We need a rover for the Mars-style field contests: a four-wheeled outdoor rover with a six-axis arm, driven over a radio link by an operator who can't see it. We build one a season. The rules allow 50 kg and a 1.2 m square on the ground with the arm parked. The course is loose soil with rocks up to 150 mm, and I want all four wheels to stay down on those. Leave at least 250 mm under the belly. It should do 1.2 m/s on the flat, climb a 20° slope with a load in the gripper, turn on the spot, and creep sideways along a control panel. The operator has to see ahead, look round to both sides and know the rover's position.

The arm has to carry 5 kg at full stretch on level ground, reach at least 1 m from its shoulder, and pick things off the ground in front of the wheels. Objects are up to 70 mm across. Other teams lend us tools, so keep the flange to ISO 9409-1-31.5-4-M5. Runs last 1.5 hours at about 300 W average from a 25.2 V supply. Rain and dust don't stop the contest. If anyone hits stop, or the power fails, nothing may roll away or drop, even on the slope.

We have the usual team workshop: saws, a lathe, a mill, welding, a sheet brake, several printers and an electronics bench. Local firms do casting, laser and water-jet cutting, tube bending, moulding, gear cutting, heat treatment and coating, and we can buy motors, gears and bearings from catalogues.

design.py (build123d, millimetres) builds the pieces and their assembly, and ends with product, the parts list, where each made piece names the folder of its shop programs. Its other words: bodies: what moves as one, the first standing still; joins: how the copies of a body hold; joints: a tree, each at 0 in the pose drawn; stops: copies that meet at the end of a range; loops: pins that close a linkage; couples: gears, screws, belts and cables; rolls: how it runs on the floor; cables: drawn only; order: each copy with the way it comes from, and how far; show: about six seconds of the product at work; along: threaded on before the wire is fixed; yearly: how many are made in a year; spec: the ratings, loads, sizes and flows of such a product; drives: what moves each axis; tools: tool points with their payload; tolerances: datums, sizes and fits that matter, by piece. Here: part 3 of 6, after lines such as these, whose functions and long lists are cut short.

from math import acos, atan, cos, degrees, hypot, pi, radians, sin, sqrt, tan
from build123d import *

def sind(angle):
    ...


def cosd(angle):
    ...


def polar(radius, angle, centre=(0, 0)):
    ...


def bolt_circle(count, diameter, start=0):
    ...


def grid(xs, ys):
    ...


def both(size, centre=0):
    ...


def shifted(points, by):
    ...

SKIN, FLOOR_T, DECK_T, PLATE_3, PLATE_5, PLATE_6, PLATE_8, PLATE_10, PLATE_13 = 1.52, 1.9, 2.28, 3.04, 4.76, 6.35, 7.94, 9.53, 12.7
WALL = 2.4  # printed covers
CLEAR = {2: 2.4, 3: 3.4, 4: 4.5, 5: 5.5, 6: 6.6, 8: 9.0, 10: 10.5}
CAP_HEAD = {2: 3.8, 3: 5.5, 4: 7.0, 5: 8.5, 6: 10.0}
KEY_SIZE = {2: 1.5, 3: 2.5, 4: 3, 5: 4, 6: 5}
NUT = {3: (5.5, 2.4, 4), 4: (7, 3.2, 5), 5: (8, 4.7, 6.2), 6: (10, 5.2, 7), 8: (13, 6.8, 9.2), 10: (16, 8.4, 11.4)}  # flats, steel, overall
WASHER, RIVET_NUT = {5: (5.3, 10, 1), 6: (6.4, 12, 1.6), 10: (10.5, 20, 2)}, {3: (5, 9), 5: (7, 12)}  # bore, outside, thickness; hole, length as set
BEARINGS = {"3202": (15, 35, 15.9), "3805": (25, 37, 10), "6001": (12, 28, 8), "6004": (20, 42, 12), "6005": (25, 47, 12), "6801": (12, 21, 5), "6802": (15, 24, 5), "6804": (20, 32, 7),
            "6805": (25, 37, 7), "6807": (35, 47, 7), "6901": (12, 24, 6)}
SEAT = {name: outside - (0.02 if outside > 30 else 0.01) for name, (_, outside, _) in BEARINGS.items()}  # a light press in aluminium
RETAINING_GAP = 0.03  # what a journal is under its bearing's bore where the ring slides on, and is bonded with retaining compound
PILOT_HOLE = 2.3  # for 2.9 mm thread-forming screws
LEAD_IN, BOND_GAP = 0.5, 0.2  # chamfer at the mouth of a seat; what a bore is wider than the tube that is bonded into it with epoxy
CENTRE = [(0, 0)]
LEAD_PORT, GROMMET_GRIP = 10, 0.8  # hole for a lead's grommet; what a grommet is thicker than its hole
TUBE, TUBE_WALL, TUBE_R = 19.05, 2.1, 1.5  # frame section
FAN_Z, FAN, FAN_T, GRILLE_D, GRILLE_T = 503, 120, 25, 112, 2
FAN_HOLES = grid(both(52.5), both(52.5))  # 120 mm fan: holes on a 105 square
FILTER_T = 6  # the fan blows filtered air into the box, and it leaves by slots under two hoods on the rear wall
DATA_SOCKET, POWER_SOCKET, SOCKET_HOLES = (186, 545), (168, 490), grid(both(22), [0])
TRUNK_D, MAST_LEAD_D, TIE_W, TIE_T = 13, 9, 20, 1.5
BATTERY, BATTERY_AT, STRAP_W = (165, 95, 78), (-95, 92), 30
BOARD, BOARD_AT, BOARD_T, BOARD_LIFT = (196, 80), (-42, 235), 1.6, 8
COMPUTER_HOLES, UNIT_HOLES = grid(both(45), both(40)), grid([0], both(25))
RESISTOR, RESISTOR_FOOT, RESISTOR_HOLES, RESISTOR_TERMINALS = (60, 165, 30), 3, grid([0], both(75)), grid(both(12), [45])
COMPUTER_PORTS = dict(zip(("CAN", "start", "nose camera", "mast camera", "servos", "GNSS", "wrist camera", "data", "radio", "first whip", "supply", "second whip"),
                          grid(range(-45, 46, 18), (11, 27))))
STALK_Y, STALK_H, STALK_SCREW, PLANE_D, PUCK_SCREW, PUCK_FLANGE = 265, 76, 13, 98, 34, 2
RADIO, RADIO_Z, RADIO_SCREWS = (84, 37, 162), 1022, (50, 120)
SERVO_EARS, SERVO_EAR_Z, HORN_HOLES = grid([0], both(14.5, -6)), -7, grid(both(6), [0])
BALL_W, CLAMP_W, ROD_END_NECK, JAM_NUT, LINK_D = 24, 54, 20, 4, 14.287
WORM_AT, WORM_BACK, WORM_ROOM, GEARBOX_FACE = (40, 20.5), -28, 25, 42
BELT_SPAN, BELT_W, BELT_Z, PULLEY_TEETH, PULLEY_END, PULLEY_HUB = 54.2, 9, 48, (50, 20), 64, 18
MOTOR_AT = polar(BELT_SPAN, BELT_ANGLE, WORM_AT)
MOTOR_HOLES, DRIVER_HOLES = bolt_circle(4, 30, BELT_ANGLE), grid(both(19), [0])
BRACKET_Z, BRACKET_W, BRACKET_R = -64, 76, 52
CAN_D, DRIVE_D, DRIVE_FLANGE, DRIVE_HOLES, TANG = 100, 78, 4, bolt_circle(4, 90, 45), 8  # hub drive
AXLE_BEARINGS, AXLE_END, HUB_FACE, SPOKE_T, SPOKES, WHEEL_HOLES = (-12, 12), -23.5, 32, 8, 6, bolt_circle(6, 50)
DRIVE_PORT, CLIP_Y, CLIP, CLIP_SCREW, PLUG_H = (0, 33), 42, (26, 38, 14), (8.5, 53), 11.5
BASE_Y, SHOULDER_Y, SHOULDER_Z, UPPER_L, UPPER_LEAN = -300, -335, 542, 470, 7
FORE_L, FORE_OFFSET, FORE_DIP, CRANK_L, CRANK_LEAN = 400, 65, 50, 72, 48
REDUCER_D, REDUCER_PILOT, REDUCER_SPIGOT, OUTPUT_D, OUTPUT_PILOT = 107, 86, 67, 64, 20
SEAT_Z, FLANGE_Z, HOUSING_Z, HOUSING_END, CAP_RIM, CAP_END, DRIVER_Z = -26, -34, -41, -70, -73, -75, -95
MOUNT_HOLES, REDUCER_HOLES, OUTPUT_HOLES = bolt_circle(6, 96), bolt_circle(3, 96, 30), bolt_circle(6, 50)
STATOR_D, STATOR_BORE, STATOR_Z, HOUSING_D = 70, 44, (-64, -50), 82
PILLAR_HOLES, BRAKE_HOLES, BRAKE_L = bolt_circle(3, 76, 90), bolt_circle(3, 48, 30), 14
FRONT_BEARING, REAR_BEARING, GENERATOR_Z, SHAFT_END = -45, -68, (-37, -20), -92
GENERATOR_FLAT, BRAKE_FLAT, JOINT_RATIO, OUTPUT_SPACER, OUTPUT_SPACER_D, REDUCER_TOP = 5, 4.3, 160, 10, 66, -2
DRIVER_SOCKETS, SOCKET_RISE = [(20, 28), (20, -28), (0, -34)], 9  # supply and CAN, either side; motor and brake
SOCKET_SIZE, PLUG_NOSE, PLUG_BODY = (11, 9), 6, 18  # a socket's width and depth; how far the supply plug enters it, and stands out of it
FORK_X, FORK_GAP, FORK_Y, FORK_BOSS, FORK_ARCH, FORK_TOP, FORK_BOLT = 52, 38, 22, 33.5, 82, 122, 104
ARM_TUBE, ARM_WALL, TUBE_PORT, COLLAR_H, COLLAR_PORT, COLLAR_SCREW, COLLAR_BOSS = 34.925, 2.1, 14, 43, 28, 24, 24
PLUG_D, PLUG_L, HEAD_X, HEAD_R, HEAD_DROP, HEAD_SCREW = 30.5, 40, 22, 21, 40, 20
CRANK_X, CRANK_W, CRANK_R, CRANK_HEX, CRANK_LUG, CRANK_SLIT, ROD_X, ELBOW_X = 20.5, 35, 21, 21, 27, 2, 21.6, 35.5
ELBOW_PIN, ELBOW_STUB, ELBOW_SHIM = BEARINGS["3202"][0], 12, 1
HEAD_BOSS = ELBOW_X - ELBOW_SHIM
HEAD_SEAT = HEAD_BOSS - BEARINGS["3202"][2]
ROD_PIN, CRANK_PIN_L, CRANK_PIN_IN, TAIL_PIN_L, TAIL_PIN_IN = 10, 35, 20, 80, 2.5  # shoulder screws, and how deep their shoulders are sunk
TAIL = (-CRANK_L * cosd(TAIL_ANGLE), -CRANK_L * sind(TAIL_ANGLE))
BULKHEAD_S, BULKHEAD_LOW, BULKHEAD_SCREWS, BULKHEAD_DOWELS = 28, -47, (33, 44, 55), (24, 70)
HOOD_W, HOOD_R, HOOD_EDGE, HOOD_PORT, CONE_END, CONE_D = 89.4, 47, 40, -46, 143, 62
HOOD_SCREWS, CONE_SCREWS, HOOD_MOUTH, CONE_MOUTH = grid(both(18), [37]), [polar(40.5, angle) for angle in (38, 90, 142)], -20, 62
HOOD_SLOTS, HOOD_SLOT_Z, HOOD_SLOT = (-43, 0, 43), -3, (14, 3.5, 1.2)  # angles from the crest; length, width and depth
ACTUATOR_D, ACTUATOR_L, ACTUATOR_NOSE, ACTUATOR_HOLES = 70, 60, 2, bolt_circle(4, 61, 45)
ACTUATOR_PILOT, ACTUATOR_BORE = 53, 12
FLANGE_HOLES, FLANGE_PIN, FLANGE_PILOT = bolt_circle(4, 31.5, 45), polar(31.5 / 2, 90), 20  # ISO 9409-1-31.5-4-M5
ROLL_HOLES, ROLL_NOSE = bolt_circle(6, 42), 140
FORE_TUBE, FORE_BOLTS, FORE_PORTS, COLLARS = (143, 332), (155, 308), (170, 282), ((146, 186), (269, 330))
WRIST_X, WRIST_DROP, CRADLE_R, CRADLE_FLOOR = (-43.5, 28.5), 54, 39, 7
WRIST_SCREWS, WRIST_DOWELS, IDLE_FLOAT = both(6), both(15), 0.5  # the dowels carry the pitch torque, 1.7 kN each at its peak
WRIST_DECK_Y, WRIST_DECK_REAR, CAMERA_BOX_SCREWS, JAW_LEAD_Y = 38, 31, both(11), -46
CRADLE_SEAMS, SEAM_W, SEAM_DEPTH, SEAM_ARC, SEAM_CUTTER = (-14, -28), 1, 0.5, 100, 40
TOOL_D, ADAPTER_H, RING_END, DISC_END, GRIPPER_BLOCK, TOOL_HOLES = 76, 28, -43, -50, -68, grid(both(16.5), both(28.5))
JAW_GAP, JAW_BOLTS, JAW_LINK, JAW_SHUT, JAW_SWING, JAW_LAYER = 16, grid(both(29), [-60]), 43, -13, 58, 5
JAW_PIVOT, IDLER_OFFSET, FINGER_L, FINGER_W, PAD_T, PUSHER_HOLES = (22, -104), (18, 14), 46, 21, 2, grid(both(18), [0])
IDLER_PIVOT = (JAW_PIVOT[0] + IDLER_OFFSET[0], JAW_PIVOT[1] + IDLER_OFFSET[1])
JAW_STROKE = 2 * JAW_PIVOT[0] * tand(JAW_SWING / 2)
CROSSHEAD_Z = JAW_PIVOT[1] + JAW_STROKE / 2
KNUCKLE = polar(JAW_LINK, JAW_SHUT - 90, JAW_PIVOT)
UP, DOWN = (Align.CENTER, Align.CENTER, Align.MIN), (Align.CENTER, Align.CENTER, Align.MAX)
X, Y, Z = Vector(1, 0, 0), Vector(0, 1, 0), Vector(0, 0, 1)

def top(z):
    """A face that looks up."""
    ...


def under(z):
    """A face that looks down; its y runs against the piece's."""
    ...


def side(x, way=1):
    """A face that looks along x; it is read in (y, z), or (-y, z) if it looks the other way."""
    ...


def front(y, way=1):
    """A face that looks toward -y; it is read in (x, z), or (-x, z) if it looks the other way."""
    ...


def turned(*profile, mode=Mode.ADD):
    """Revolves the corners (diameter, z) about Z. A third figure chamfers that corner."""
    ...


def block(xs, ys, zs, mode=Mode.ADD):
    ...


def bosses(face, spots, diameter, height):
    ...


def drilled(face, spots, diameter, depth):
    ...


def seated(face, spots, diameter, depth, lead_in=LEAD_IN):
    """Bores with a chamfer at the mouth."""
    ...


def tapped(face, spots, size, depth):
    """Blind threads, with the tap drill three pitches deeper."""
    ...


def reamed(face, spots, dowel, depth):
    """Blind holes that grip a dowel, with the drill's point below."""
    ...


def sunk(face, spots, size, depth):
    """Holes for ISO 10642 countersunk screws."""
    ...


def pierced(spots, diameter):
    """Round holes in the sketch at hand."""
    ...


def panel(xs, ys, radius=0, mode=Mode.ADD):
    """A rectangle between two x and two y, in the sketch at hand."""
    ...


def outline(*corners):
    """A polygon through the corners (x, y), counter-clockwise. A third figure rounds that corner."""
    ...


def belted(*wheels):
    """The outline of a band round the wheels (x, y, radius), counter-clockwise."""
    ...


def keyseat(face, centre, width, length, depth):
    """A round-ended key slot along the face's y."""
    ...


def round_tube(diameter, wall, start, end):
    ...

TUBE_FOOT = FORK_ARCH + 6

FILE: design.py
def make_upper_arm_tube():
    end = UPPER_L - HEAD_DROP
    with BuildPart() as tube:
        round_tube(ARM_TUBE, ARM_WALL, TUBE_FOOT, end)
        drilled(front(-ARM_TUBE / 2), [(0, FORK_BOLT)], CLEAR[5], ARM_TUBE)
        drilled(front(-ARM_TUBE / 2), [(0, FORK_TOP + COLLAR_SCREW)], CLEAR[3], 5)
        drilled(side(ARM_TUBE / 2), [(0, FORK_TOP + COLLAR_PORT)], TUBE_PORT, 8)
        drilled(side(ARM_TUBE / 2), [(0, end - HEAD_SCREW)], CLEAR[5], ARM_TUBE)
    return tube.part


def make_shoulder_collar():
    with BuildPart() as collar:
        turned((0, 0), (46, 0), (46, COLLAR_H, 2), (0, COLLAR_H))
        bosses(side(10), [(0, COLLAR_PORT)], 23, 22)
        bosses(front(-20), [(0, COLLAR_SCREW)], 9, COLLAR_BOSS - 20)
        drilled(top(COLLAR_H), CENTRE, ARM_TUBE + 0.3, COLLAR_H)
        drilled(side(32), [(0, COLLAR_PORT)], TRUNK_D + 0.2, 22)  # keeps the trunk off the edge of the tube's port
        drilled(front(-COLLAR_BOSS), [(0, COLLAR_SCREW)], PILOT_HOLE, 8)  # the screw's tip pins the collar to the tube
    return collar.part


HEAD_PORT, HEAD_PORT_D = -25, 13


def tube_plug(z):
    """Points down from z, to be bonded into an arm tube."""
    turned((0, z - PLUG_L), (PLUG_D, z - PLUG_L, LEAD_IN), (PLUG_D, z), (0, z))


def make_elbow_head():
    with BuildPart() as head:
        with BuildSketch(side(-HEAD_X)):
            Circle(HEAD_R)
            panel(both(HEAD_R), (4 - HEAD_DROP, 0))
        extrude(amount=2 * HEAD_X)
        bosses(side(-HEAD_BOSS), CENTRE, 2 * HEAD_R, 2 * HEAD_BOSS)  # they bring the bearings out to the plates, under the push rod
        bosses(top(-HEAD_DROP), CENTRE, 39, 4)
        tube_plug(-HEAD_DROP)
        drilled(under(-HEAD_DROP - PLUG_L), CENTRE, 20, PLUG_L + HEAD_DROP + HEAD_PORT + 7)
        drilled(front(HEAD_R, -1), [(0, HEAD_PORT)], HEAD_PORT_D, HEAD_R)
        drilled(side(HEAD_BOSS), CENTRE, 30, 2 * HEAD_BOSS)
        for way in (1, -1):
            seated(side(way * HEAD_BOSS, way), CENTRE, SEAT["3202"], HEAD_BOSS - HEAD_SEAT)
        drilled(side(PLUG_D / 2), [(0, -HEAD_DROP - HEAD_SCREW)], 5, PLUG_D)
    return head.part


def make_elbow_spacer():
    """Between the inner rings of the elbow's bearings."""
    with BuildPart() as spacer:
        turned((ELBOW_PIN + 0.1, 0, 0.2), (20, 0, 0.2), (20, 2 * HEAD_SEAT, 0.2), (ELBOW_PIN + 0.1, 2 * HEAD_SEAT, 0.2))
    return spacer.part


def make_elbow_pin():
    end, stub = ELBOW_X + PLATE_6 - 0.3, ELBOW_STUB - 0.03
    with BuildPart() as pin:
        turned((0, -end), (stub, -end, 0.4), (stub, -ELBOW_X), (ELBOW_PIN, -ELBOW_X, 0.4), (ELBOW_PIN, ELBOW_X, 0.4), (stub, ELBOW_X), (stub, end, 0.4), (0, end))
        tapped(top(end), CENTRE, 6, 12)
        tapped(under(-end), CENTRE, 6, 12)
    return pin.part


BULKHEAD_BACK = BULKHEAD_S - PLATE_13
BULKHEAD_HOLES, BULKHEAD_PINS = (grid([BULKHEAD_S - PLATE_13 / 2], heights) for heights in (BULKHEAD_SCREWS, BULKHEAD_DOWELS))


def elbow_plate(face, tail_hole):
    """Read in (along the forearm, above it); the countersinks are in the given face."""
    with BuildPart() as plate:
        with BuildSketch():
            add(outline((-20, -28, 30), (BULKHEAD_S + 2, -28, 8), (BULKHEAD_S + 2, 10), (BULKHEAD_S, 14), (BULKHEAD_S, 76, 1), (6, 76, 6), (-46, 4, 10),
                        (TAIL[0] - 13, TAIL[1] + 13, 11), (TAIL[0] - 13, TAIL[1] - 12, 11)))
            pierced(CENTRE, ELBOW_STUB)
            pierced([TAIL], tail_hole)
            pierced(BULKHEAD_PINS, 5.98)
            pierced(bolt_circle(6, 42, 30), 3.5)
        extrude(amount=PLATE_6)
        sunk(face, BULKHEAD_HOLES if face.z_dir.Z > 0 else [(s, -n) for s, n in BULKHEAD_HOLES], 4, PLATE_6)
    return plate.part


def make_left_elbow_plate():
    return elbow_plate(under(0), ROD_PIN)


def make_right_elbow_plate():
    with BuildPart() as plate:
        add(elbow_plate(top(PLATE_6), 8.1))
        drilled(top(TAIL_PIN_IN), [TAIL], ROD_PIN, TAIL_PIN_IN)  # the far end of the push rod's pin
    return plate.part


def make_elbow_bulkhead():  # it lies inside the hood
    with BuildPart() as plate:
        with BuildSketch():
            RectangleRounded(HOOD_W - 2 * WALL - 1, 2 * (HOOD_R - WALL) - 1, HOOD_EDGE - WALL - 0.5)
            panel(both(ELBOW_X), (BULKHEAD_LOW, 0), 1)
            panel(both(ELBOW_X), (BULKHEAD_LOW, HOOD_R), mode=Mode.INTERSECT)
            pierced(CENTRE, ACTUATOR_PILOT)  # one bore centres both the actuator and the roll housing
            pierced(ACTUATOR_HOLES, CLEAR[4])
            pierced(HOOD_SCREWS + CONE_SCREWS, 3)
        extrude(amount=PLATE_13)
        for way in (1, -1):
            edge = Plane((way * ELBOW_X, -FORE_OFFSET, PLATE_13 / 2), x_dir=Y, z_dir=X * way)
            tapped(edge, grid(BULKHEAD_SCREWS, [0]), 4, 6.5)
            reamed(edge, grid(BULKHEAD_DOWELS, [0]), 6, 10)
    return plate.part


def hood_body(inset):
    """Drawn in the forearm's frame: z along it, y above it."""
    crest = FORE_OFFSET + HOOD_R - inset
    with BuildPart() as hood:
        with BuildSketch(side(inset - HOOD_W / 2)):
            add(outline((-60, -98 + inset), (crest, -70 + inset, 56 - inset), (crest, BULKHEAD_S + inset), (-60, BULKHEAD_S + inset)))
        extrude(amount=HOOD_W - 2 * inset)
        rims = [e for e in hood.edges() if abs(abs(e.center().X) - HOOD_W / 2 + inset) < 0.01 and e.center().Z < BULKHEAD_S - 1 and e.center().Y > -59]
        fillet(rims, HOOD_EDGE - inset)
    return hood.part


HOOD_GLAND = Plane((0, FORE_OFFSET + 38, HOOD_PORT - 4), x_dir=X, z_dir=(0, cosd(35), sind(35)))


def make_elbow_hood():
    screws = shifted(HOOD_SCREWS, (0, FORE_OFFSET))
    with BuildPart() as hollow:
        add(hood_body(WALL))
        with BuildSketch(top(BULKHEAD_BACK)):  # round the screws' tunnels
            for x, y in screws:
                add(belted((x, y, 5), (1.15 * x, y + 8, 7)))
        extrude(amount=-100, mode=Mode.SUBTRACT)
    with BuildPart() as hood:
        add(hood_body(0))
        bosses(HOOD_GLAND.offset(-4), CENTRE, 22, 22)
        add(hollow.part, mode=Mode.SUBTRACT)
        with BuildSketch(side(-HOOD_W)):
            add(outline((-70, -110), (9, -110), (9, -80), (38, BULKHEAD_S + 3), (-70, BULKHEAD_S + 3)))
        extrude(amount=2 * HOOD_W, mode=Mode.SUBTRACT)
        drilled(top(BULKHEAD_BACK), screws, CLEAR[3], 8)
        drilled(top(BULKHEAD_BACK - 8), screws, 6.2, 80)
        with BuildSketch(top(HOOD_MOUTH)):
            for x, y in screws:
                add(belted((x, y, 3.1), (1.15 * x, y + 8, 3.1)))
        extrude(amount=-60, mode=Mode.SUBTRACT)
        drilled(HOOD_GLAND.offset(18), CENTRE, 13, 28)
        for angle in HOOD_SLOTS:  # blind, so that they let no rain onto the actuator
            out = Vector(sind(angle), cosd(angle))
            centre = Vector((HOOD_W / 2 - HOOD_EDGE) * angle / HOOD_SLOTS[-1], FORE_OFFSET + HOOD_R - HOOD_EDGE, HOOD_SLOT_Z)
            keyseat(Plane(centre + out * (HOOD_EDGE + 1), x_dir=Z.cross(out), z_dir=out), (0, 0), HOOD_SLOT[1], HOOD_SLOT[0], HOOD_SLOT[2] + 1)
    return hood.part


def cone_body(inset):
    with BuildPart() as cone:
        for s, width, height, radius in ((BULKHEAD_S, HOOD_W, 2 * HOOD_R, HOOD_EDGE), (75, 82, 85, 38), (CONE_END, CONE_D, CONE_D, CONE_D / 2 - 1)):
            with BuildSketch(top(s)):
                RectangleRounded(width - 2 * inset, height - 2 * inset, radius - inset)
        loft()
    return cone.part


def make_forearm_cone():
    with BuildPart() as hollow:
        add(cone_body(WALL))
        drilled(top(CONE_END), CONE_SCREWS, 9.8, CONE_END - BULKHEAD_S)  # round the screws' tunnels
        block(both(50), both(50), (CONE_END - 6, CONE_END), Mode.SUBTRACT)
    with BuildPart() as cone:
        add(cone_body(0))
        add(hollow.part, mode=Mode.SUBTRACT)
        drilled(top(CONE_END), CENTRE, 54, 8)
        drilled(top(BULKHEAD_S + 8), CONE_SCREWS, CLEAR[3], 8)
        drilled(top(CONE_END), CONE_SCREWS, 6.2, CONE_END - BULKHEAD_S - 8)
        with BuildSketch(top(CONE_MOUTH)):
            for x, y in CONE_SCREWS:
                add(belted((x, y, 3.1), (1.2 * x, 1.2 * y, 3.1)))
        extrude(amount=CONE_END - CONE_MOUTH, mode=Mode.SUBTRACT)
    return cone.part


# ================================================================ forearm and wrist
ROLL_FACE = BULKHEAD_BACK + ACTUATOR_NOSE


def make_roll_housing():  # it lies inside the cone
    start = BULKHEAD_S
    with BuildPart() as housing:
        turned((ACTUATOR_D, start, 0.4), (ACTUATOR_D, start + 5, 0.4), (53.4, start + 5), (53.4, ROLL_NOSE, 0.6), (SEAT["6807"], ROLL_NOSE, 0.4), (SEAT["6807"], ROLL_NOSE - 7), (43, ROLL_NOSE - 7),
               (43, ROLL_NOSE - 10), (49.4, ROLL_NOSE - 10), (49.4, start - 3, 0.3), (ACTUATOR_PILOT - 0.02, start - 3, 0.4), (ACTUATOR_PILOT - 0.02, start))
        drilled(top(start + 5), ACTUATOR_HOLES, CLEAR[4], 5)
    return housing.part


def make_roll_spindle():
    face, tube, journal = ROLL_FACE, FORE_TUBE[0], BEARINGS["6807"][0] - RETAINING_GAP
    with BuildPart() as spindle:
        turned((12, face - 3), (FLANGE_PILOT - 0.04, face - 3, 0.5), (FLANGE_PILOT - 0.04, face), (48, face, 0.4), (48, face + 6, 0.4), (journal, face + 6), (journal, tube, 0.5), (PLUG_D, tube),
               (PLUG_D, tube + PLUG_L, 1), (25, tube + PLUG_L), (25, face + 12), (12, face + 12))
        drilled(top(face + 6), ROLL_HOLES, CLEAR[3], 6)
        drilled(side(PLUG_D / 2), [(0, FORE_BOLTS[0])], CLEAR[5], PLUG_D)
        drilled(front(PLUG_D / 2, -1), [(0, FORE_PORTS[0])], TUBE_PORT, 8)
    return spindle.part


def make_forearm_tube():
    with BuildPart() as tube:
        round_tube(ARM_TUBE, ARM_WALL, *FORE_TUBE)
        drilled(side(ARM_TUBE / 2), grid([0], FORE_BOLTS), CLEAR[5], ARM_TUBE)
        drilled(front(ARM_TUBE / 2, -1), grid([0], FORE_PORTS), TUBE_PORT, 8)
    return tube.part


BOLT_SEAT = 22


def collar_holes(k, reach):
    """Bore, cross bolt with its two seats, and cable port of a forearm collar."""
    drilled(top(COLLARS[k][1]), CENTRE, ARM_TUBE + 0.3, COLLARS[k][1] - COLLARS[k][0])
    drilled(side(40), [(0, FORE_BOLTS[k])], CLEAR[5], 80)
    for way in (1, -1):
        drilled(side(40 * way, way), [(0, FORE_BOLTS[k])], 14, 40 - BOLT_SEAT)
    drilled(front(reach, -1), [(0, FORE_PORTS[k])], 13, reach)


def make_forearm_collar():
    start, end = COLLARS[0]
    with BuildPart() as collar:
        turned((0, start), (58, start, 1), (58, end - 14), (64, end - 11), (64, end, 2), (0, end))
        with BuildSketch(top(start + 8)):
            panel(both(22), (-56, -10), 4)
        extrude(amount=end - start - 9)
        bosses(front(10, -1), [(0, FORE_PORTS[0])], 22, 28)
        collar_holes(0, 38)
    return collar.part


def make_wrist_collar():
    start, end = COLLARS[1]
    with BuildPart() as collar:
        turned((0, start), (56, start, 2), (56, start + 24), (48, start + 28), (48, end - 12), (56, end - 8), (56, end, 1), (0, end))
        bosses(front(10, -1), [(0, FORE_PORTS[1])], 21, 25)
        collar_holes(1, 35)
    return collar.part


PITCH_BACK = WRIST_X[1] - ACTUATOR_NOSE - ACTUATOR_L  # the pitch actuator's rear face
IDLE_JOURNAL, IDLE_END = BEARINGS["6802"][2] + 2 * IDLE_FLOAT, WRIST_X[0] - PLATE_6 - IDLE_FLOAT
CRADLE_PORT = Plane((-25, *polar(CRADLE_R, -FORE_DIP)), x_dir=X, z_dir=(0, *polar(1, -FORE_DIP)))


def make_wrist_cradle():
    """Drawn about the pitch axis, x; its plug points along -z into the forearm tube."""
    root, back = FORE_TUBE[1] - FORE_L, PITCH_BACK - CRADLE_FLOOR
    seam = CenterArc((0, 0), CRADLE_R - SEAM_DEPTH + SEAM_CUTTER / 2, 90 - SEAM_ARC, 2 * SEAM_ARC)
    with BuildPart() as cradle:
        with BuildSketch(side(back)) as cup:
            Circle(CRADLE_R)
            panel(both(18), (root, -20))
            fillet(cup.vertices().filter_by_position(Axis.Y, -CRADLE_R, -20), 10)
        extrude(amount=-2 - back)
        with BuildSketch(side(back)):
            panel(both(18), (root, -20))
        extrude(amount=18 - back)
        block((back, -18), both(18), (root, -CRADLE_R - 8), Mode.SUBTRACT)
        tube_plug(root)
        for x in CRADLE_SEAMS:
            with BuildSketch(side(x)):
                SlotArc(seam, SEAM_CUTTER)
            extrude(amount=SEAM_W, mode=Mode.SUBTRACT)
        drilled(side(30), CENTRE, ACTUATOR_D + 0.1, 30 - PITCH_BACK)
        bosses(side(back, -1), CENTRE, 17.5, back - IDLE_END - IDLE_JOURNAL)
        bosses(side(back, -1), CENTRE, BEARINGS["6802"][0] - 0.02, back - IDLE_END)  # the idle bearing floats on it, between the shoulder and a washer
        tapped(side(IDLE_END, -1), CENTRE, 6, 10)
        sunk(side(back, -1), ACTUATOR_HOLES, 4, CRADLE_FLOOR)
        drilled(under(root - PLUG_L), CENTRE, 22, PLUG_L + 20)
        drilled(CRADLE_PORT, CENTRE, 8, 6)
        drilled(side(PLUG_D / 2), [(0, FORE_BOLTS[1] - FORE_L)], CLEAR[5], PLUG_D)
    return cradle.part


WRIST_HOLES, WRIST_PINS = (grid(ys, [-WRIST_DROP - PLATE_10 / 2]) for ys in (WRIST_SCREWS, WRIST_DOWELS))


def wrist_outline(inset=0):
    with BuildSketch() as shape:
        add(belted((-27, 3 - WRIST_DROP - PLATE_10, 3 - inset), (27, 3 - WRIST_DROP - PLATE_10, 3 - inset), (0, 0, CRADLE_R - inset)))
    return shape.sketch


def make_wrist_drive_plate():
    with BuildPart() as plate:
        extrude(wrist_outline(), PLATE_6)
        with BuildSketch(top((PLATE_6 - SEAM_W) / 2)):  # the seam round its edge
            add(wrist_outline(-1))
            add(wrist_outline(SEAM_DEPTH), mode=Mode.SUBTRACT)
        extrude(amount=SEAM_W, mode=Mode.SUBTRACT)
        turned((0, PLATE_6 - PLATE_10), (FLANGE_PILOT - 0.04, PLATE_6 - PLATE_10, LEAD_IN), (FLANGE_PILOT - 0.04, 0), (0, 0))  # pilot in the actuator's flange
        drilled(top(PLATE_6), CENTRE, 9, PLATE_10)
        sunk(top(PLATE_6), FLANGE_HOLES, 5, PLATE_6)
        drilled(top(PLATE_6), WRIST_HOLES, CLEAR[4], PLATE_6)
        drilled(top(PLATE_6), WRIST_PINS + [FLANGE_PIN], 4.98, PLATE_6)
    return plate.part


def make_wrist_idle_plate():
    with BuildPart() as plate:
        extrude(wrist_outline(), PLATE_6)
        seated(top(PLATE_6), CENTRE, SEAT["6802"], BEARINGS["6802"][2])
        drilled(top(PLATE_6), CENTRE, 21, PLATE_6)
        drilled(top(PLATE_6), WRIST_HOLES, CLEAR[4], PLATE_6)
        drilled(top(PLATE_6), WRIST_PINS, 4.98, PLATE_6)
    return plate.part


def make_wrist_deck():
    with BuildPart() as plate:
        with BuildSketch():
            panel(WRIST_X, (-WRIST_DECK_Y, WRIST_DECK_REAR))
            pierced(CENTRE, 26)
            pierced(ACTUATOR_HOLES, CLEAR[4])
        extrude(amount=PLATE_10)
        for x, way in zip(WRIST_X, (-1, 1)):
            tapped(side(x, way), grid(WRIST_SCREWS, [PLATE_10 / 2]), 4, 9.5)
            reamed(side(x, way), grid(WRIST_DOWELS, [PLATE_10 / 2]), 5, 10.5)
        tapped(front(-WRIST_DECK_Y), grid(CAMERA_BOX_SCREWS, [PLATE_10 / 2]), 3, 8)
    return plate.part


CAMERA_BOX_Y, WRIST_CAMERA = -80, (0, -60, -30)


def make_wrist_camera_box():
    """Measured from the underside of the wrist deck; its band lies round the tool actuator."""
    back = -WRIST_DECK_Y
    with BuildPart() as box:
        with BuildSketch(side(-27)):
            add(outline((back, 16), (CAMERA_BOX_Y, 16, 4), (CAMERA_BOX_Y, -38, 4), (-48, -38, 3), (back, -18)))
        extrude(amount=54)
        turned((0, -0.3), (ACTUATOR_D + 7, -0.3, 1), (ACTUATOR_D + 7, -17), (0, -17))
        drilled(top(0), CENTRE, ACTUATOR_D + 0.5, 20)
        block(both(8.2), both(8.2, WRIST_CAMERA[1]), (-38, -10), Mode.SUBTRACT)
        drilled(side(27), [(WRIST_CAMERA[1], -10)], 10, 54)
        drilled(front(WRIST_CAMERA[1]), [(0, -10)], 11, 30)
        drilled(top(16), [(0, JAW_LEAD_Y)], 6, 26)  # the gripper's lead
        drilled(front(CAMERA_BOX_Y), grid(CAMERA_BOX_SCREWS, [PLATE_10 / 2]), CLEAR[3], back - CAMERA_BOX_Y)
        drilled(front(CAMERA_BOX_Y), grid(CAMERA_BOX_SCREWS, [PLATE_10 / 2]), 6.2, back - CAMERA_BOX_Y - 6)
    return box.part


# ================================================================ gripper
ADAPTER_PORT, RING_FLUTES = -16, 8


def make_tool_adapter():
    with BuildPart() as adapter:
        turned((10, 3), (FLANGE_PILOT - 0.04, 3, 0.5), (FLANGE_PILOT - 0.04, 0), (TOOL_D, 0, 1.5), (TOOL_D, -ADAPTER_H, 0.5), (56, -ADAPTER_H, 0.5), (56, -5), (10, -5))
        drilled(top(0), FLANGE_HOLES, CLEAR[5], 5)
        tapped(under(-ADAPTER_H), TOOL_HOLES, 4, 10)
        drilled(side(TOOL_D / 2), [(0, ADAPTER_PORT)], LEAD_PORT, 12)
    return adapter.part


def make_gripper_ring():
    with BuildPart() as ring:
        turned((28.2, 2 - ADAPTER_H, 0.5), (55.94, 2 - ADAPTER_H, 0.5), (55.94, -ADAPTER_H), (TOOL_D - 1, -ADAPTER_H, 0.5), (TOOL_D - 1, RING_END, 0.5), (28.2, RING_END, 0.5))
        drilled(under(RING_END), TOOL_HOLES, CLEAR[4], -ADAPTER_H - RING_END)
        drilled(under(RING_END), bolt_circle(RING_FLUTES, TOOL_D + 2.4, 180 / RING_FLUTES), 5.4, -ADAPTER_H - RING_END)
        tapped(under(RING_END), PUSHER_HOLES, 3, 8)
    return ring.part


def make_gripper_head():
    with BuildPart() as head:
        turned((0, RING_END), (TOOL_D, RING_END), (TOOL_D, DISC_END, 1.5), (0, DISC_END))
        block(both(37), both(JAW_GAP), (DISC_END + 2, GRIPPER_BLOCK))
        drilled(top(RING_END), CENTRE, 28.6, RING_END - GRIPPER_BLOCK)
        with BuildSketch(top(RING_END)):
            SlotOverall(46, 28.6)
        extrude(amount=-7, mode=Mode.SUBTRACT)
        drilled(top(RING_END), TOOL_HOLES, CLEAR[4], RING_END - DISC_END)
        drilled(front(-JAW_GAP), JAW_BOLTS, CLEAR[4], 2 * JAW_GAP)
    return head.part


JAW_POSTS = [(way * x, z) for way in (1, -1) for x, z in (JAW_PIVOT, IDLER_PIVOT)]

def make_gripper_plate():
    with BuildPart() as plate:
        with BuildSketch():
            add(outline((-24, -143, 8), (24, -143, 8), (52, -114, 20), (52, -70, 10), (40, DISC_END - 0.5, 3), (-40, DISC_END - 0.5, 3), (-52, -70, 10), (-52, -114, 20)))
            with Locations((0, JAW_PIVOT[1])):
                SlotCenterToCenter(JAW_STROKE, 5.3, rotation=90, mode=Mode.SUBTRACT)
            pierced(JAW_POSTS, CLEAR[3])
            pierced(JAW_BOLTS, CLEAR[4])
        extrude(amount=PLATE_3)
    return plate.part


def make_jaw_post():
    with BuildPart() as post:
        turned((0, -JAW_GAP), (9.525, -JAW_GAP, 0.3), (9.525, JAW_LAYER - 0.1), (5.95, JAW_LAYER - 0.1), (5.95, JAW_GAP, 0.3), (0, JAW_GAP))
        tapped(top(JAW_GAP), CENTRE, 3, 7)
        tapped(under(-JAW_GAP), CENTRE, 3, 7)
    return post.part


JAW_SPACER = JAW_GAP - JAW_LAYER - PLATE_5 - 0.3


def make_jaw_spacer():
    with BuildPart() as spacer:
        turned((6, 0), (9, 0), (9, JAW_SPACER), (6, JAW_SPACER))
    return spacer.part


LINK_END = polar(JAW_LINK, JAW_SHUT - 90)


def make_jaw_crank():
    lever = 180 - JAW_SWING / 2
    with BuildPart() as crank:
        with BuildSketch():
            add(belted((0, 0, 7), (*LINK_END, 5)))
            add(belted((0, 0, 7), (*polar(26, lever), 6.5)))
            with Locations(polar(23.7, lever)):
                SlotCenterToCenter(4, 5.25, rotation=lever, mode=Mode.SUBTRACT)
            pierced(CENTRE, 6)
            pierced([LINK_END], 4.03)
        extrude(amount=PLATE_5)
    return crank.part


def make_jaw_idler():
    with BuildPart() as idler:
        with BuildSketch():
            add(belted((0, 0, 5.8), (*LINK_END, 5)))
            pierced(CENTRE, 6)
            pierced([LINK_END], 4.03)
        extrude(amount=PLATE_5)
    return idler.part


FINGER_FACE = PAD_T + 0.1 - KNUCKLE[0]  # the finger is drawn about its lower pin
FINGER_T = 2 * JAW_GAP - 1


def make_finger():
    back, (lug_x, lug_z) = FINGER_W - KNUCKLE[0], IDLER_OFFSET
    with BuildPart() as finger:
        with BuildSketch(top(-FINGER_T / 2)):
            add(outline((FINGER_FACE, -FINGER_L), (back, -FINGER_L, 10), (back, 0, 4), (lug_x + 12, lug_z + 3, 5), (lug_x - 3, lug_z + 8, 5), (2, 7), (FINGER_FACE, 7, 3)))
            pierced([(0, 0), IDLER_OFFSET], 4.1)  # the pins are bonded in
        extrude(amount=FINGER_T)
        block((-20, 40), (-7, 30), (JAW_LAYER - 0.3, JAW_LAYER + PLATE_5 + 0.3), Mode.SUBTRACT)
    return finger.part


def make_finger_pad():
    with BuildPart() as pad:
        with BuildSketch():
            RectangleRounded(FINGER_T - 3, 34, 3)
        extrude(amount=PAD_T)
    return pad.part


# ================================================================ standard parts
def hexagon(face, flats, height, mode=Mode.ADD):
    with BuildSketch(face) as section:
        RegularPolygon(flats / 2, 6, major_radius=False)
    extrude(section.sketch, height, mode=mode)


def make_screw(standard, d, length):
    with BuildPart() as screw:
        tip = [(0, -length), (d, -length, d / 10)]
        if standard == "ISO4762":
            turned(*tip, (d, 0), (CAP_HEAD[d], 0), (CAP_HEAD[d], d, d / 10), (0, d))
            hexagon(top(d), KEY_SIZE[d], -0.55 * d, Mode.SUBTRACT)
        elif standard == "ISO7380":
            turned(*tip, (d, 0), (1.9 * d, 0), (1.9 * d, 0.1 * d), (1.5 * d, 0.36 * d), (0.85 * d, 0.55 * d), (0, 0.55 * d))
            hexagon(top(0.55 * d), 0.62 * d, -0.35 * d, Mode.SUBTRACT)
        elif standard == "ISO10642":
            turned(*tip, (d, -0.62 * d), (2.24 * d, 0), (0, 0))
            hexagon(top(0), 0.62 * d, -0.4 * d, Mode.SUBTRACT)
        elif standard == "ISO4026":
            turned(*tip, (d, 0), (0, 0))
            hexagon(top(0), d / 2, -0.4 * d, Mode.SUBTRACT)
        else:
            turned((0, -length), (0.2 * d, -length), (d, 0.8 * d - length), (d, 0), (1.9 * d, 0), (1.9 * d, 0.45 * d), (1.25 * d, 0.83 * d), (0, 0.83 * d))
    return screw.part


def make_shoulder_screw(d, length, thread, thread_l, head_h):
    """ISO 7379; z = 0 under the head."""
    with BuildPart() as screw:
        turned((0, -length - thread_l), (thread, -length - thread_l, 0.6), (thread, -length), (d - 0.03, -length), (d - 0.03, 0), (d + 6, 0), (d + 6, head_h, 0.5), (0, head_h))
        hexagon(top(head_h), d / 2, -0.4 * d, Mode.SUBTRACT)
    return screw.part


def make_nut(kind, d):
    flats, steel, overall = NUT[d]
    with BuildPart() as nut:
        hexagon(top(0), flats, d / 2 if kind == "Thin" else steel)
        if kind == "Lock":
            bosses(top(steel), CENTRE, 0.93 * flats, overall - steel)
        drilled(top(overall), CENTRE, d, overall)
    return nut.part


def make_rivet_nut(d):
    """As set in a frame tube, whose face is z = 0. Its small head sinks in flush and is left out."""
    (hole, length), wall = RIVET_NUT[d], -TUBE_WALL
    with BuildPart() as nut:
        turned((d + 0.8, 0), (hole, 0), (hole, wall), (hole + 2, wall), (hole + 2, wall - 1.2), (hole, wall - 1.2), (hole, -length), (d, -length), (d, -4), (d + 0.8, -4))
    return nut.part


def make_washer(bore, outside, thickness):
    return make_ring(bore, outside, 0, thickness)


def make_ring(bore, outside, start, end):
    with BuildPart() as ring:
        turned((bore, start), (outside, start), (outside, end), (bore, end))
    return ring.part


def make_pin(d, length):
    with BuildPart() as pin:
        turned((0, 0), (d, 0, min(d, length) / 12), (d, length, min(d, length) / 12), (0, length))
    return pin.part


def make_bearing(name, ring):
    bore, outside, width = BEARINGS[name]
    middle = bore + 0.32 * (outside - bore)
    return make_ring(bore, middle, 0, width) if ring == "inner" else make_ring(middle + 0.5, outside, 0, width)


def make_circlip(groove):
    """DIN 471, 1.2 thick."""
    with BuildPart() as clip:
        turned((groove, 0), (groove + 4.6, 0), (groove + 4.6, 1.2), (groove, 1.2))
        block((0, groove), both(1.5), (0, 1.2), Mode.SUBTRACT)
    return clip.part


def make_key(width, height, length):
    with BuildPart() as key:
        with BuildSketch():
            SlotOverall(length, width, rotation=90)
        extrude(amount=height)
    return key.part


def make_bush():
    with BuildPart() as bush:
        turned((10, -1), (18, -1), (18, 0), (12, 0), (12, 6), (10, 6))
    return bush.part


def make_rod_end():
    """The ball's bolt lies along x, the shank along -z."""
    with BuildPart() as eye:
        bosses(side(-3.5), CENTRE, 22, 7)
        bosses(under(-10), CENTRE, 8, ROD_END_NECK + JAM_NUT + 4)
        Sphere(8.03, mode=Mode.SUBTRACT)
    return eye.part


def make_rod_end_ball():
    with BuildPart() as ball:
        Sphere(8)
        bosses(top(-BALL_W / 2), CENTRE, 8.6, BALL_W)
        drilled(top(BALL_W / 2), CENTRE, 6.05, BALL_W)
    return ball.part


def pulley_d(teeth):
    return 2 * teeth / pi - 0.5  # GT2: 2 mm pitch


def make_pulley(teeth, bore):
    d, low, high = pulley_d(teeth), BELT_Z - 0.5, BELT_Z + BELT_W + 0.5
    with BuildPart() as pulley:
        turned((bore, low - 1), (d + 3.6, low - 1), (d + 3.6, low), (d, low), (d, high), (d + 3.6, high), (d + 3.6, high + 0.8), (PULLEY_HUB - 3, high + 0.8),
               (PULLEY_HUB - 3, PULLEY_END), (bore, PULLEY_END))
        drilled(side(PULLEY_HUB / 2), [(0, PULLEY_END - 3)], 3, PULLEY_HUB / 2)
    return pulley.part


def make_belt():
    with BuildPart() as belt:
        with BuildSketch(top(BELT_Z)):
            for thickness, mode in ((1, Mode.ADD), (0, Mode.SUBTRACT)):
                add(belted(*[(*centre, pulley_d(teeth) / 2 + thickness) for centre, teeth in zip((WORM_AT, MOTOR_AT), PULLEY_TEETH)]), mode=mode)
        extrude(amount=BELT_W)
    return belt.part


# ================================================================ bought units; (face, holes, size, depth) are their threads
STEER_MOTOR_THREADS = [(top(GEARBOX_FACE), MOTOR_HOLES, 3, 6), (under(-3), DRIVER_HOLES, 3, 7)]
REDUCER_THREADS = [(top(SEAT_Z), REDUCER_HOLES, 4, SEAT_Z - FLANGE_Z)]
OUTPUT_THREADS = [(top(0), OUTPUT_HOLES, 6, 13)]
ACTUATOR_THREADS = [(top(-ACTUATOR_NOSE), ACTUATOR_HOLES, 4, 9), (under(-ACTUATOR_NOSE - ACTUATOR_L), ACTUATOR_HOLES, 4, 9)]
FLANGE_THREADS = [(top(0), FLANGE_HOLES, 5, 9), (top(0), ROLL_HOLES, 3, 8)]
UNIT_THREADS, COMPUTER_THREADS = [(under(0), UNIT_HOLES, 4, 8)], [(under(0), COMPUTER_HOLES, 4, 8)]
SOCKET_THREADS, HORN_THREADS = [(top(0), SOCKET_HOLES, 3, 6)], [(top(0), HORN_HOLES, 2, 3)]
AERIALS = grid(both(20), [-RADIO[1] / 2])
RADIO_THREADS = [(front(0, -1), grid([0], RADIO_SCREWS), 4, 9), (top(RADIO[2]), AERIALS, 6, 9)]
DEPTH_CAMERA_THREADS = [(under(-26), grid(both(22.5), [0]), 3, 5)]


def threaded(threads):
    for face, holes, size, depth in threads:
        drilled(face, holes, size, depth)


def make_steering_motor():
    with BuildPart() as motor:
        turned((5.1, 0), (52, 0, 1), (52, GEARBOX_FACE, 1), (16, GEARBOX_FACE), (16, GEARBOX_FACE + 2), (5.1, GEARBOX_FACE + 2))
        bosses(under(0), DRIVER_HOLES, 7, 3)
        threaded(STEER_MOTOR_THREADS)
    return motor.part


def make_steering_motor_shaft():
    with BuildPart() as shaft:
        bosses(top(0), CENTRE, 5, PULLEY_END)
        block((2, 3), both(3), (BELT_Z, PULLEY_END), Mode.SUBTRACT)
    return shaft.part


def driver_parts(z):
    """Transistors and capacitors on the back of a driver board."""
    for x, y in grid((-9, 0, 9), (-12, -5)):
        block(both(3, x), both(2.5, y), (z, z - 1.2))
    bosses(under(z), grid((-8, 0, 8), [-5]), 6.3, 3.5)


def make_steering_driver():
    with BuildPart() as board:
        with BuildSketch(top(-3)):
            RectangleRounded(46, 42, 4)
            pierced(DRIVER_HOLES, 3.2)
        extrude(amount=-BOARD_T)
        driver_parts(-3 - BOARD_T)
        for x in both(8.5):  # sockets
            block(both(5.5, x), (11, 20), (-3 - BOARD_T, -7.5 - BOARD_T))
    return board.part


def make_hub_drive():
    """Driver, spring brake, motor and planetary stages in one case, which fills the can."""
    end = AXLE_BEARINGS[0] - 3
    with BuildPart() as case:
        turned((0, BRACKET_Z), (CAN_D, BRACKET_Z), (CAN_D, BRACKET_Z + DRIVE_FLANGE), (DRIVE_D, BRACKET_Z + DRIVE_FLANGE), (DRIVE_D, end, 1), (30.1, end),
               (30.1, AXLE_END - 14), (0, AXLE_END - 14))
        drilled(top(BRACKET_Z + DRIVE_FLANGE), DRIVE_HOLES, CLEAR[4], DRIVE_FLANGE)
        bosses(under(BRACKET_Z), [(DRIVE_PORT[0], -DRIVE_PORT[1])], 13, PLATE_10 + PLUG_H)
    return case.part


def make_hub_drive_output():
    with BuildPart() as output:
        bosses(top(AXLE_END - 13.9), CENTRE, 30, 13.4)
        block(both(TANG / 2), both(9), (AXLE_END - 1, AXLE_END + 6.5))
    return output.part


def make_reducer_ring():
    with BuildPart() as ring:
        turned((OUTPUT_D + 0.1, REDUCER_TOP), (REDUCER_PILOT, REDUCER_TOP, 1), (REDUCER_PILOT, SEAT_Z), (REDUCER_D, SEAT_Z), (REDUCER_D, FLANGE_Z), (REDUCER_SPIGOT, FLANGE_Z),
               (REDUCER_SPIGOT, FLANGE_Z - 3), (OUTPUT_D - 1.9, FLANGE_Z - 3), (OUTPUT_D - 1.9, -14.1), (OUTPUT_D + 0.1, -14.1))
        drilled(top(SEAT_Z), MOUNT_HOLES, CLEAR[5], SEAT_Z - FLANGE_Z)
        threaded(REDUCER_THREADS)
    return ring.part


def make_reducer_output():
    """Output flange, inner ring of the crossed roller bearing, and flexspline."""
    with BuildPart() as output:
        turned((0, -5), (OUTPUT_PILOT, -5), (OUTPUT_PILOT, 0), (OUTPUT_D, 0, 0.5), (OUTPUT_D, -14), (OUTPUT_D - 2, -14), (OUTPUT_D - 2, GENERATOR_Z[0]), (OUTPUT_D - 3.4, GENERATOR_Z[0]),
               (OUTPUT_D - 3.4, -14), (0, -14))
        threaded(OUTPUT_THREADS)
    return output.part


def d_bore(diameter, flat, start, end):
    with BuildSketch(top(start)) as section:
        Circle(diameter / 2)
        panel((flat, diameter), both(diameter), mode=Mode.SUBTRACT)
    extrude(section.sketch, end - start, mode=Mode.SUBTRACT)


def make_wave_generator():
    low, high = GENERATOR_Z
    with BuildPart() as generator:
        turned((0, low), (OUTPUT_D - 3.5, low), (OUTPUT_D - 3.5, low + 10, 0.5), (22, low + 10), (22, high), (0, high))
        d_bore(12, GENERATOR_FLAT + 0.02, low, high - 2.8)
        drilled(top(high), CENTRE, CLEAR[4], 3)
    return generator.part


def make_stator():
    low, high = STATOR_Z
    with BuildPart() as stator:
        turned((STATOR_BORE, low), (STATOR_BORE + 2, low), (STATOR_BORE + 2, low - 3.5, 1), (STATOR_D - 5, low - 3.5, 1), (STATOR_D - 5, low), (STATOR_D, low), (STATOR_D, high),
               (STATOR_D - 5, high), (STATOR_D - 5, high + 3.5, 1), (STATOR_BORE + 2, high + 3.5, 1), (STATOR_BORE + 2, high), (STATOR_BORE, high))
    return stator.part


def make_brake():
    with BuildPart() as brake:
        turned((41, CAP_END), (54, CAP_END), (54, CAP_END - BRAKE_L, 0.5), (17, CAP_END - BRAKE_L), (17, CAP_END - 6.1), (41, CAP_END - 6.1))
        drilled(top(CAP_END), BRAKE_HOLES, CLEAR[3], BRAKE_L)
    return brake.part


def make_brake_disc():
    with BuildPart() as disc:
        turned((0, CAP_END - 2.5), (40, CAP_END - 2.5), (40, CAP_END - 6), (16, CAP_END - 6), (16, CAP_END - 12), (0, CAP_END - 12))
        d_bore(10, BRAKE_FLAT + 0.02, CAP_END - 12, CAP_END)
    return disc.part


def make_pillar():
    with BuildPart() as pillar:
        hexagon(top(0), 5, CAP_RIM - DRIVER_Z)
        bosses(under(0), CENTRE, 3, 8)
        drilled(top(CAP_RIM - DRIVER_Z), CENTRE, 3, 9)
    return pillar.part


def socket_face(way):
    """The mouth of the supply socket on that side of a joint driver."""
    x, y = DRIVER_SOCKETS[0]
    return Plane((x, way * (y + SOCKET_SIZE[1] / 2), DRIVER_Z + SOCKET_RISE / 2), x_dir=X, z_dir=Y * way)


def make_driver_plug():
    """Its contacts grip in the socket; they, its key and its latch are left out."""
    with BuildPart() as plug:
        block(both(SOCKET_SIZE[0] / 2), both(SOCKET_RISE / 2), (0, PLUG_BODY))
        block(both(SOCKET_SIZE[0] / 2 - 0.98), both(SOCKET_RISE / 2 - 0.98), (-PLUG_NOSE, 0))
    return plug.part


def make_joint_driver():
    with BuildPart() as board:
        with BuildSketch(top(DRIVER_Z)):
            Circle(42)
            pierced(PILLAR_HOLES, 3.2)
        extrude(amount=-BOARD_T)
        block(both(2.5), both(2.5), (DRIVER_Z, DRIVER_Z + 1.5))  # encoder chip
        for x, y in DRIVER_SOCKETS:  # on the motor's side, where the leads arrive
            block(both(SOCKET_SIZE[0] / 2, x), both(SOCKET_SIZE[1] / 2, y), (DRIVER_Z, DRIVER_Z + SOCKET_RISE))
        for way in (1, -1):
            with BuildSketch(socket_face(way)):
                Rectangle(SOCKET_SIZE[0] - 2, SOCKET_RISE - 2)
            extrude(amount=-PLUG_NOSE - 0.5, mode=Mode.SUBTRACT)
        driver_parts(DRIVER_Z - BOARD_T)
        bosses(under(DRIVER_Z - BOARD_T), [(0, -22)], 22, 4.5)  # the cell that keeps the encoder counting without supply
    return board.part


def make_actuator():
    back = -ACTUATOR_NOSE - ACTUATOR_L
    with BuildPart() as case:
        turned((ACTUATOR_BORE, back, 1), (ACTUATOR_D, back, 0.8), (ACTUATOR_D, -ACTUATOR_NOSE, 0.8), (ACTUATOR_PILOT - 0.02, -ACTUATOR_NOSE), (ACTUATOR_PILOT - 0.02, -0.5, 0.3),
               (48.1, -0.5), (48.1, -12), (ACTUATOR_BORE, -12))
        threaded(ACTUATOR_THREADS)
    return case.part


def make_actuator_flange():
    with BuildPart() as flange:
        turned((ACTUATOR_BORE, -11.9), (48, -11.9), (48, 0, 0.4), (FLANGE_PILOT, 0), (FLANGE_PILOT, -4), (ACTUATOR_BORE, -4))
        threaded(FLANGE_THREADS)
        drilled(top(0), [FLANGE_PIN], 5, 6)  # ISO 9409 pin hole
    return flange.part


def make_jaw_actuator():
    with BuildPart() as case:
        turned((0, -19), (28, -19, 1), (28, GRIPPER_BLOCK - 4, 1), (9.1, GRIPPER_BLOCK - 4), (9.1, -36), (0, -36))
        with BuildSketch(top(RING_END)):
            SlotOverall(44, 27)
            pierced(PUSHER_HOLES, CLEAR[3])
            pierced(CENTRE, 9.1)
        extrude(amount=-3)
    return case.part


def make_jaw_rod():
    with BuildPart() as rod:
        bosses(top(CROSSHEAD_Z), CENTRE, 9, -38 - CROSSHEAD_Z)
        bosses(front(4.7), [(0, CROSSHEAD_Z)], 13, 9.4)
        drilled(front(-4.7), [(0, CROSSHEAD_Z)], 5.03, 9.4)
    return rod.part


def make_servo():
    with BuildPart() as case:
        block(both(6.25), both(12, -6), (-23, -3.1))
        block(both(6.25), both(16.5, -6), (SERVO_EAR_Z - 2, SERVO_EAR_Z))
        drilled(top(SERVO_EAR_Z), SERVO_EARS, 2.3, 2)
        drilled(top(-3.1), CENTRE, 5.1, 6)
    return case.part


def make_servo_horn():
    with BuildPart() as horn:
        with BuildSketch():
            SlotOverall(18, 7)
        extrude(amount=-3)
        bosses(top(-9), CENTRE, 5, 6)
        threaded(HORN_THREADS)
    return horn.part


def make_camera():
    """A 16 mm camera module; its lens looks along z."""
    with BuildPart() as camera:
        block(both(8), both(8), both(8))
        turned((0, 8), (12, 8), (12, 19), (9, 19), (7, 18), (0, 18))
    return camera.part


def make_depth_camera():
    with BuildPart() as camera:
        with BuildSketch(top(-26)):
            SlotOverall(90, 25)
        extrude(amount=25)
        drilled(top(-1), grid((-30, -12, 18, 32), [0]), 9, 1)
        threaded(DEPTH_CAMERA_THREADS)
    return camera.part


def make_fan():
    with BuildPart() as fan:
        with BuildSketch():
            RectangleRounded(FAN, FAN, 6)
            pierced(CENTRE, FAN - 4)
            pierced(FAN_HOLES, CLEAR[4])
        extrude(amount=-FAN_T)
        bosses(top(-FAN_T), CENTRE, 42, FAN_T - 3)
        with PolarLocations(38, 4, 45):
            with Locations((0, 0, 1.5 - FAN_T)):
                Box(44, 4, 3)
        with PolarLocations(37, 7), Locations(Pos(0, 0, -12) * Rot(30, 0, 0)):
            Box(36, 24, 1.2)
    return fan.part


def make_fan_filter():
    """A frame with a water-repellent mat, whose pores are drawn as slots."""
    with BuildPart() as frame:
        with BuildSketch():
            RectangleRounded(FAN, FAN, 6)
            pierced(FAN_HOLES, CLEAR[4])
        extrude(amount=-FILTER_T)
        with BuildSketch():
            with GridLocations(8, 0, 14, 1):
                Rectangle(6, FAN)
            Circle(GRILLE_D / 2, mode=Mode.INTERSECT)
        extrude(amount=-FILTER_T, mode=Mode.SUBTRACT)
    return frame.part


def make_panel_socket(reach):
    """Screwed behind a wall; its plug or cap stands out by reach."""
    with BuildPart() as socket:
        block(both(27), both(9), (-6, 0))
        block(both(15), both(8), (-22, reach))
        threaded(SOCKET_THREADS)
    return socket.part


def make_socket_hood():
    with BuildPart() as hood:
        with BuildSketch(side(-27)):
            add(outline((9, 0), (22, 0), (22, 16, 3), (16, 28, 2), (9, 28)))
        extrude(amount=54)
        block(both(27), (-6, 9), (0, 3))
        block(both(15.5), (-6, 9), (0, 3), Mode.SUBTRACT)
        drilled(top(3), SOCKET_HOLES, CLEAR[3], 3)
    return hood.part


def make_gland():
    with BuildPart() as gland:
        hexagon(top(0), 19, 3.5)
        turned((10, -8), (16, -8), (16, 0), (15.2, 0), (15.2, 5.5), (21.2, 5.5), (21.2, 19), (15.2, 25), (10, 25))
        drilled(top(4), CENTRE, 10, 5)
    return gland.part


def make_panel_nut(thread, flats, height):
    with BuildPart() as nut:
        hexagon(top(0), flats, height)
        drilled(top(height), CENTRE, thread, height)
    return nut.part


def make_button(head):
    with BuildPart() as button:
        turned((0, -46), (21, -46), (21, -14), (22, -14), (22, 0), (29, 0), (29, 5), (20, 5), (20, 9), (head, 9, 1), (head, 23, 3), (0, 24))
    return button.part


def make_whip():
    with BuildPart() as whip:
        turned((0, -9), (6, -9), (6, 0), (11, 0), (11, 30), (9, 34), (8, 168, 2), (0, 168))
    return whip.part


def make_grommet():
    with BuildPart() as grommet:
        for size, low, high in (((54, 28), 0, 7), ((44, 20), -SKIN, 0), ((47, 23), -SKIN - 2, -SKIN)):
            with BuildSketch(top(low)):
                SlotOverall(*size)
                pierced(grid(both(8), [0]), 2.5)  # tight round the two antenna leads
            extrude(amount=high - low)
    return grommet.part


def make_sleeve_grommet(hole, bore, length):
    """It is pushed into a hole under z = 0, up to its flange; with no bore it is a plug."""
    with BuildPart() as grommet:
        turned((bore, -length), (hole + GROMMET_GRIP, -length, 0.5), (hole + GROMMET_GRIP, 0), (hole + 2, 0), (hole + 2, 1.2), (bore, 1.2))
    return grommet.part


V_RING_GRIP = 1.6


def make_v_ring():
    """It is stretched over the output spacer, and its lip runs on the reducer's ring."""
    d, foot = OUTPUT_SPACER_D, REDUCER_TOP
    with BuildPart() as ring:
        turned((d - V_RING_GRIP, foot + 2), (d + 10, foot), (d + 12, foot), (d + 12, foot + 0.6), (d + 3, foot + 3), (d + 10, foot + 3.8), (d + 10, foot + 7), (d - V_RING_GRIP, foot + 7))
    return ring.part


def make_tie(first, second):
    """A hook-and-loop strap round two things of these diameters, which lie side by side along x."""
    with BuildPart() as tie:
        with BuildSketch():
            for grown, mode in ((TIE_T, Mode.ADD), (0, Mode.SUBTRACT)):
                add(belted((-first / 2, 0, first / 2 + grown), (second / 2, 0, second / 2 + grown)), mode=mode)
        extrude(amount=TIE_W / 2, both=True)
    return tie.part


def make_puck():
    with BuildPart() as puck:
        with BuildSketch():
            RectangleRounded(58, 58, 14)
        extrude(amount=22)
        fillet(puck.faces().sort_by(Axis.Z)[-1].edges(), 5)
        with BuildSketch():
            SlotCenterToCenter(2 * PUCK_SCREW, 14)
            pierced(grid(both(PUCK_SCREW), [0]), CLEAR[3])
        extrude(amount=PUCK_FLANGE)
    return puck.part


def make_radio():
    """Its back is at y = 0; two aerials stand on it."""
    width, depth, height = RADIO
    with BuildPart() as radio:
        for low, high, inset in ((0, 48, 0), (48, 50, 1), (50, height, 0)):
            with BuildSketch(top(low)):
                panel(both(width / 2 - inset), (inset - depth, -inset), 11 - inset)
            extrude(amount=high - low)
        threaded(RADIO_THREADS)
    return radio.part


def make_radio_aerial():
    with BuildPart() as aerial:
        turned((0, -8), (6, -8), (6, 0), (11, 0), (11, 28), (0, 28))
        with Locations(Pos(0, 0, 24) * Rot(0, 14, 0)):
            Cone(5, 4, 90, align=UP)
    return aerial.part


def make_battery():
    with BuildPart() as battery:
        with BuildSketch():
            RectangleRounded(*BATTERY[:2], 4)
        extrude(amount=BATTERY[2])
        block((-74, -50), (22, 34), (BATTERY[2], BATTERY[2] + 8))  # QS8 socket, 110 A
        block((38, 62), (24, 32), (BATTERY[2], BATTERY[2] + 8))  # charge and cut-off sockets
    return battery.part


def make_computer():
    with BuildPart() as computer:
        block(both(55), both(55), (0, 38))
        with Locations(*[(x, 0, 38) for x in range(-48, 49, 8)]):
            Box(2.5, 104, 20, align=UP)
        for x, z in COMPUTER_PORTS.values():
            block(both(7, x), (48, 55), both(6, z), Mode.SUBTRACT)
        threaded(COMPUTER_THREADS)
    return computer.part


def make_floor_unit(width, height, terminals):
    """A case on a foot 62 long, with its terminals on top."""
    with BuildPart() as unit:
        with BuildSketch():
            RectangleRounded(width, 62, 4)
        extrude(amount=9)
        with BuildSketch(top(9)):
            RectangleRounded(width, 44, 6)
        extrude(amount=height - 9)
        bosses(top(height), terminals, 7, 8)
        threaded(UNIT_THREADS)
    return unit.part


def make_braking_resistor():
    width, length, height = RESISTOR
    with BuildPart() as resistor:
        block(both(width / 2), both(length / 2), (0, RESISTOR_FOOT))
        block(both(width / 2), both(length / 2 - 18), (0, height))
        bosses(top(height), RESISTOR_TERMINALS, 7, 8)
        drilled(top(RESISTOR_FOOT), RESISTOR_HOLES, CLEAR[4], RESISTOR_FOOT)
    return resistor.part


# ================================================================ assembly, in the order of work
HERE, SIDES = Location(), {1: "left", -1: "right"}
SEATS, BODIES, JOINS, STANDARD = {}, {"chassis": []}, [], {}
HEADS = {"ISO4762": "Cap screw", "ISO7380": "Button screw", "ISO10642": "Countersunk screw", "ISO4026": "Set screw", "TAPPING": "Tapping screw"}
CAP, BUTTON, SUNK, GRUB, TAPPING = HEADS
NUTS = {"Lock": "ISO10511", "Thin": "ISO4035", "Full": "ISO4032"}
BEARING_NAMES = {"6807": "ball bearing 6807-2RS, 35 x 47 x 7", "3202": "double-row angular contact ball bearing 3202-2RS, 15 x 35 x 15.9",
                 "3805": "double-row angular contact ball bearing 3805-2RS, 25 x 37 x 10"}


def at(origin, z=Z, x=X):
    return Plane(origin, x_dir=x, z_dir=z).location


def lift(z):
    return Pos(0, 0, z)
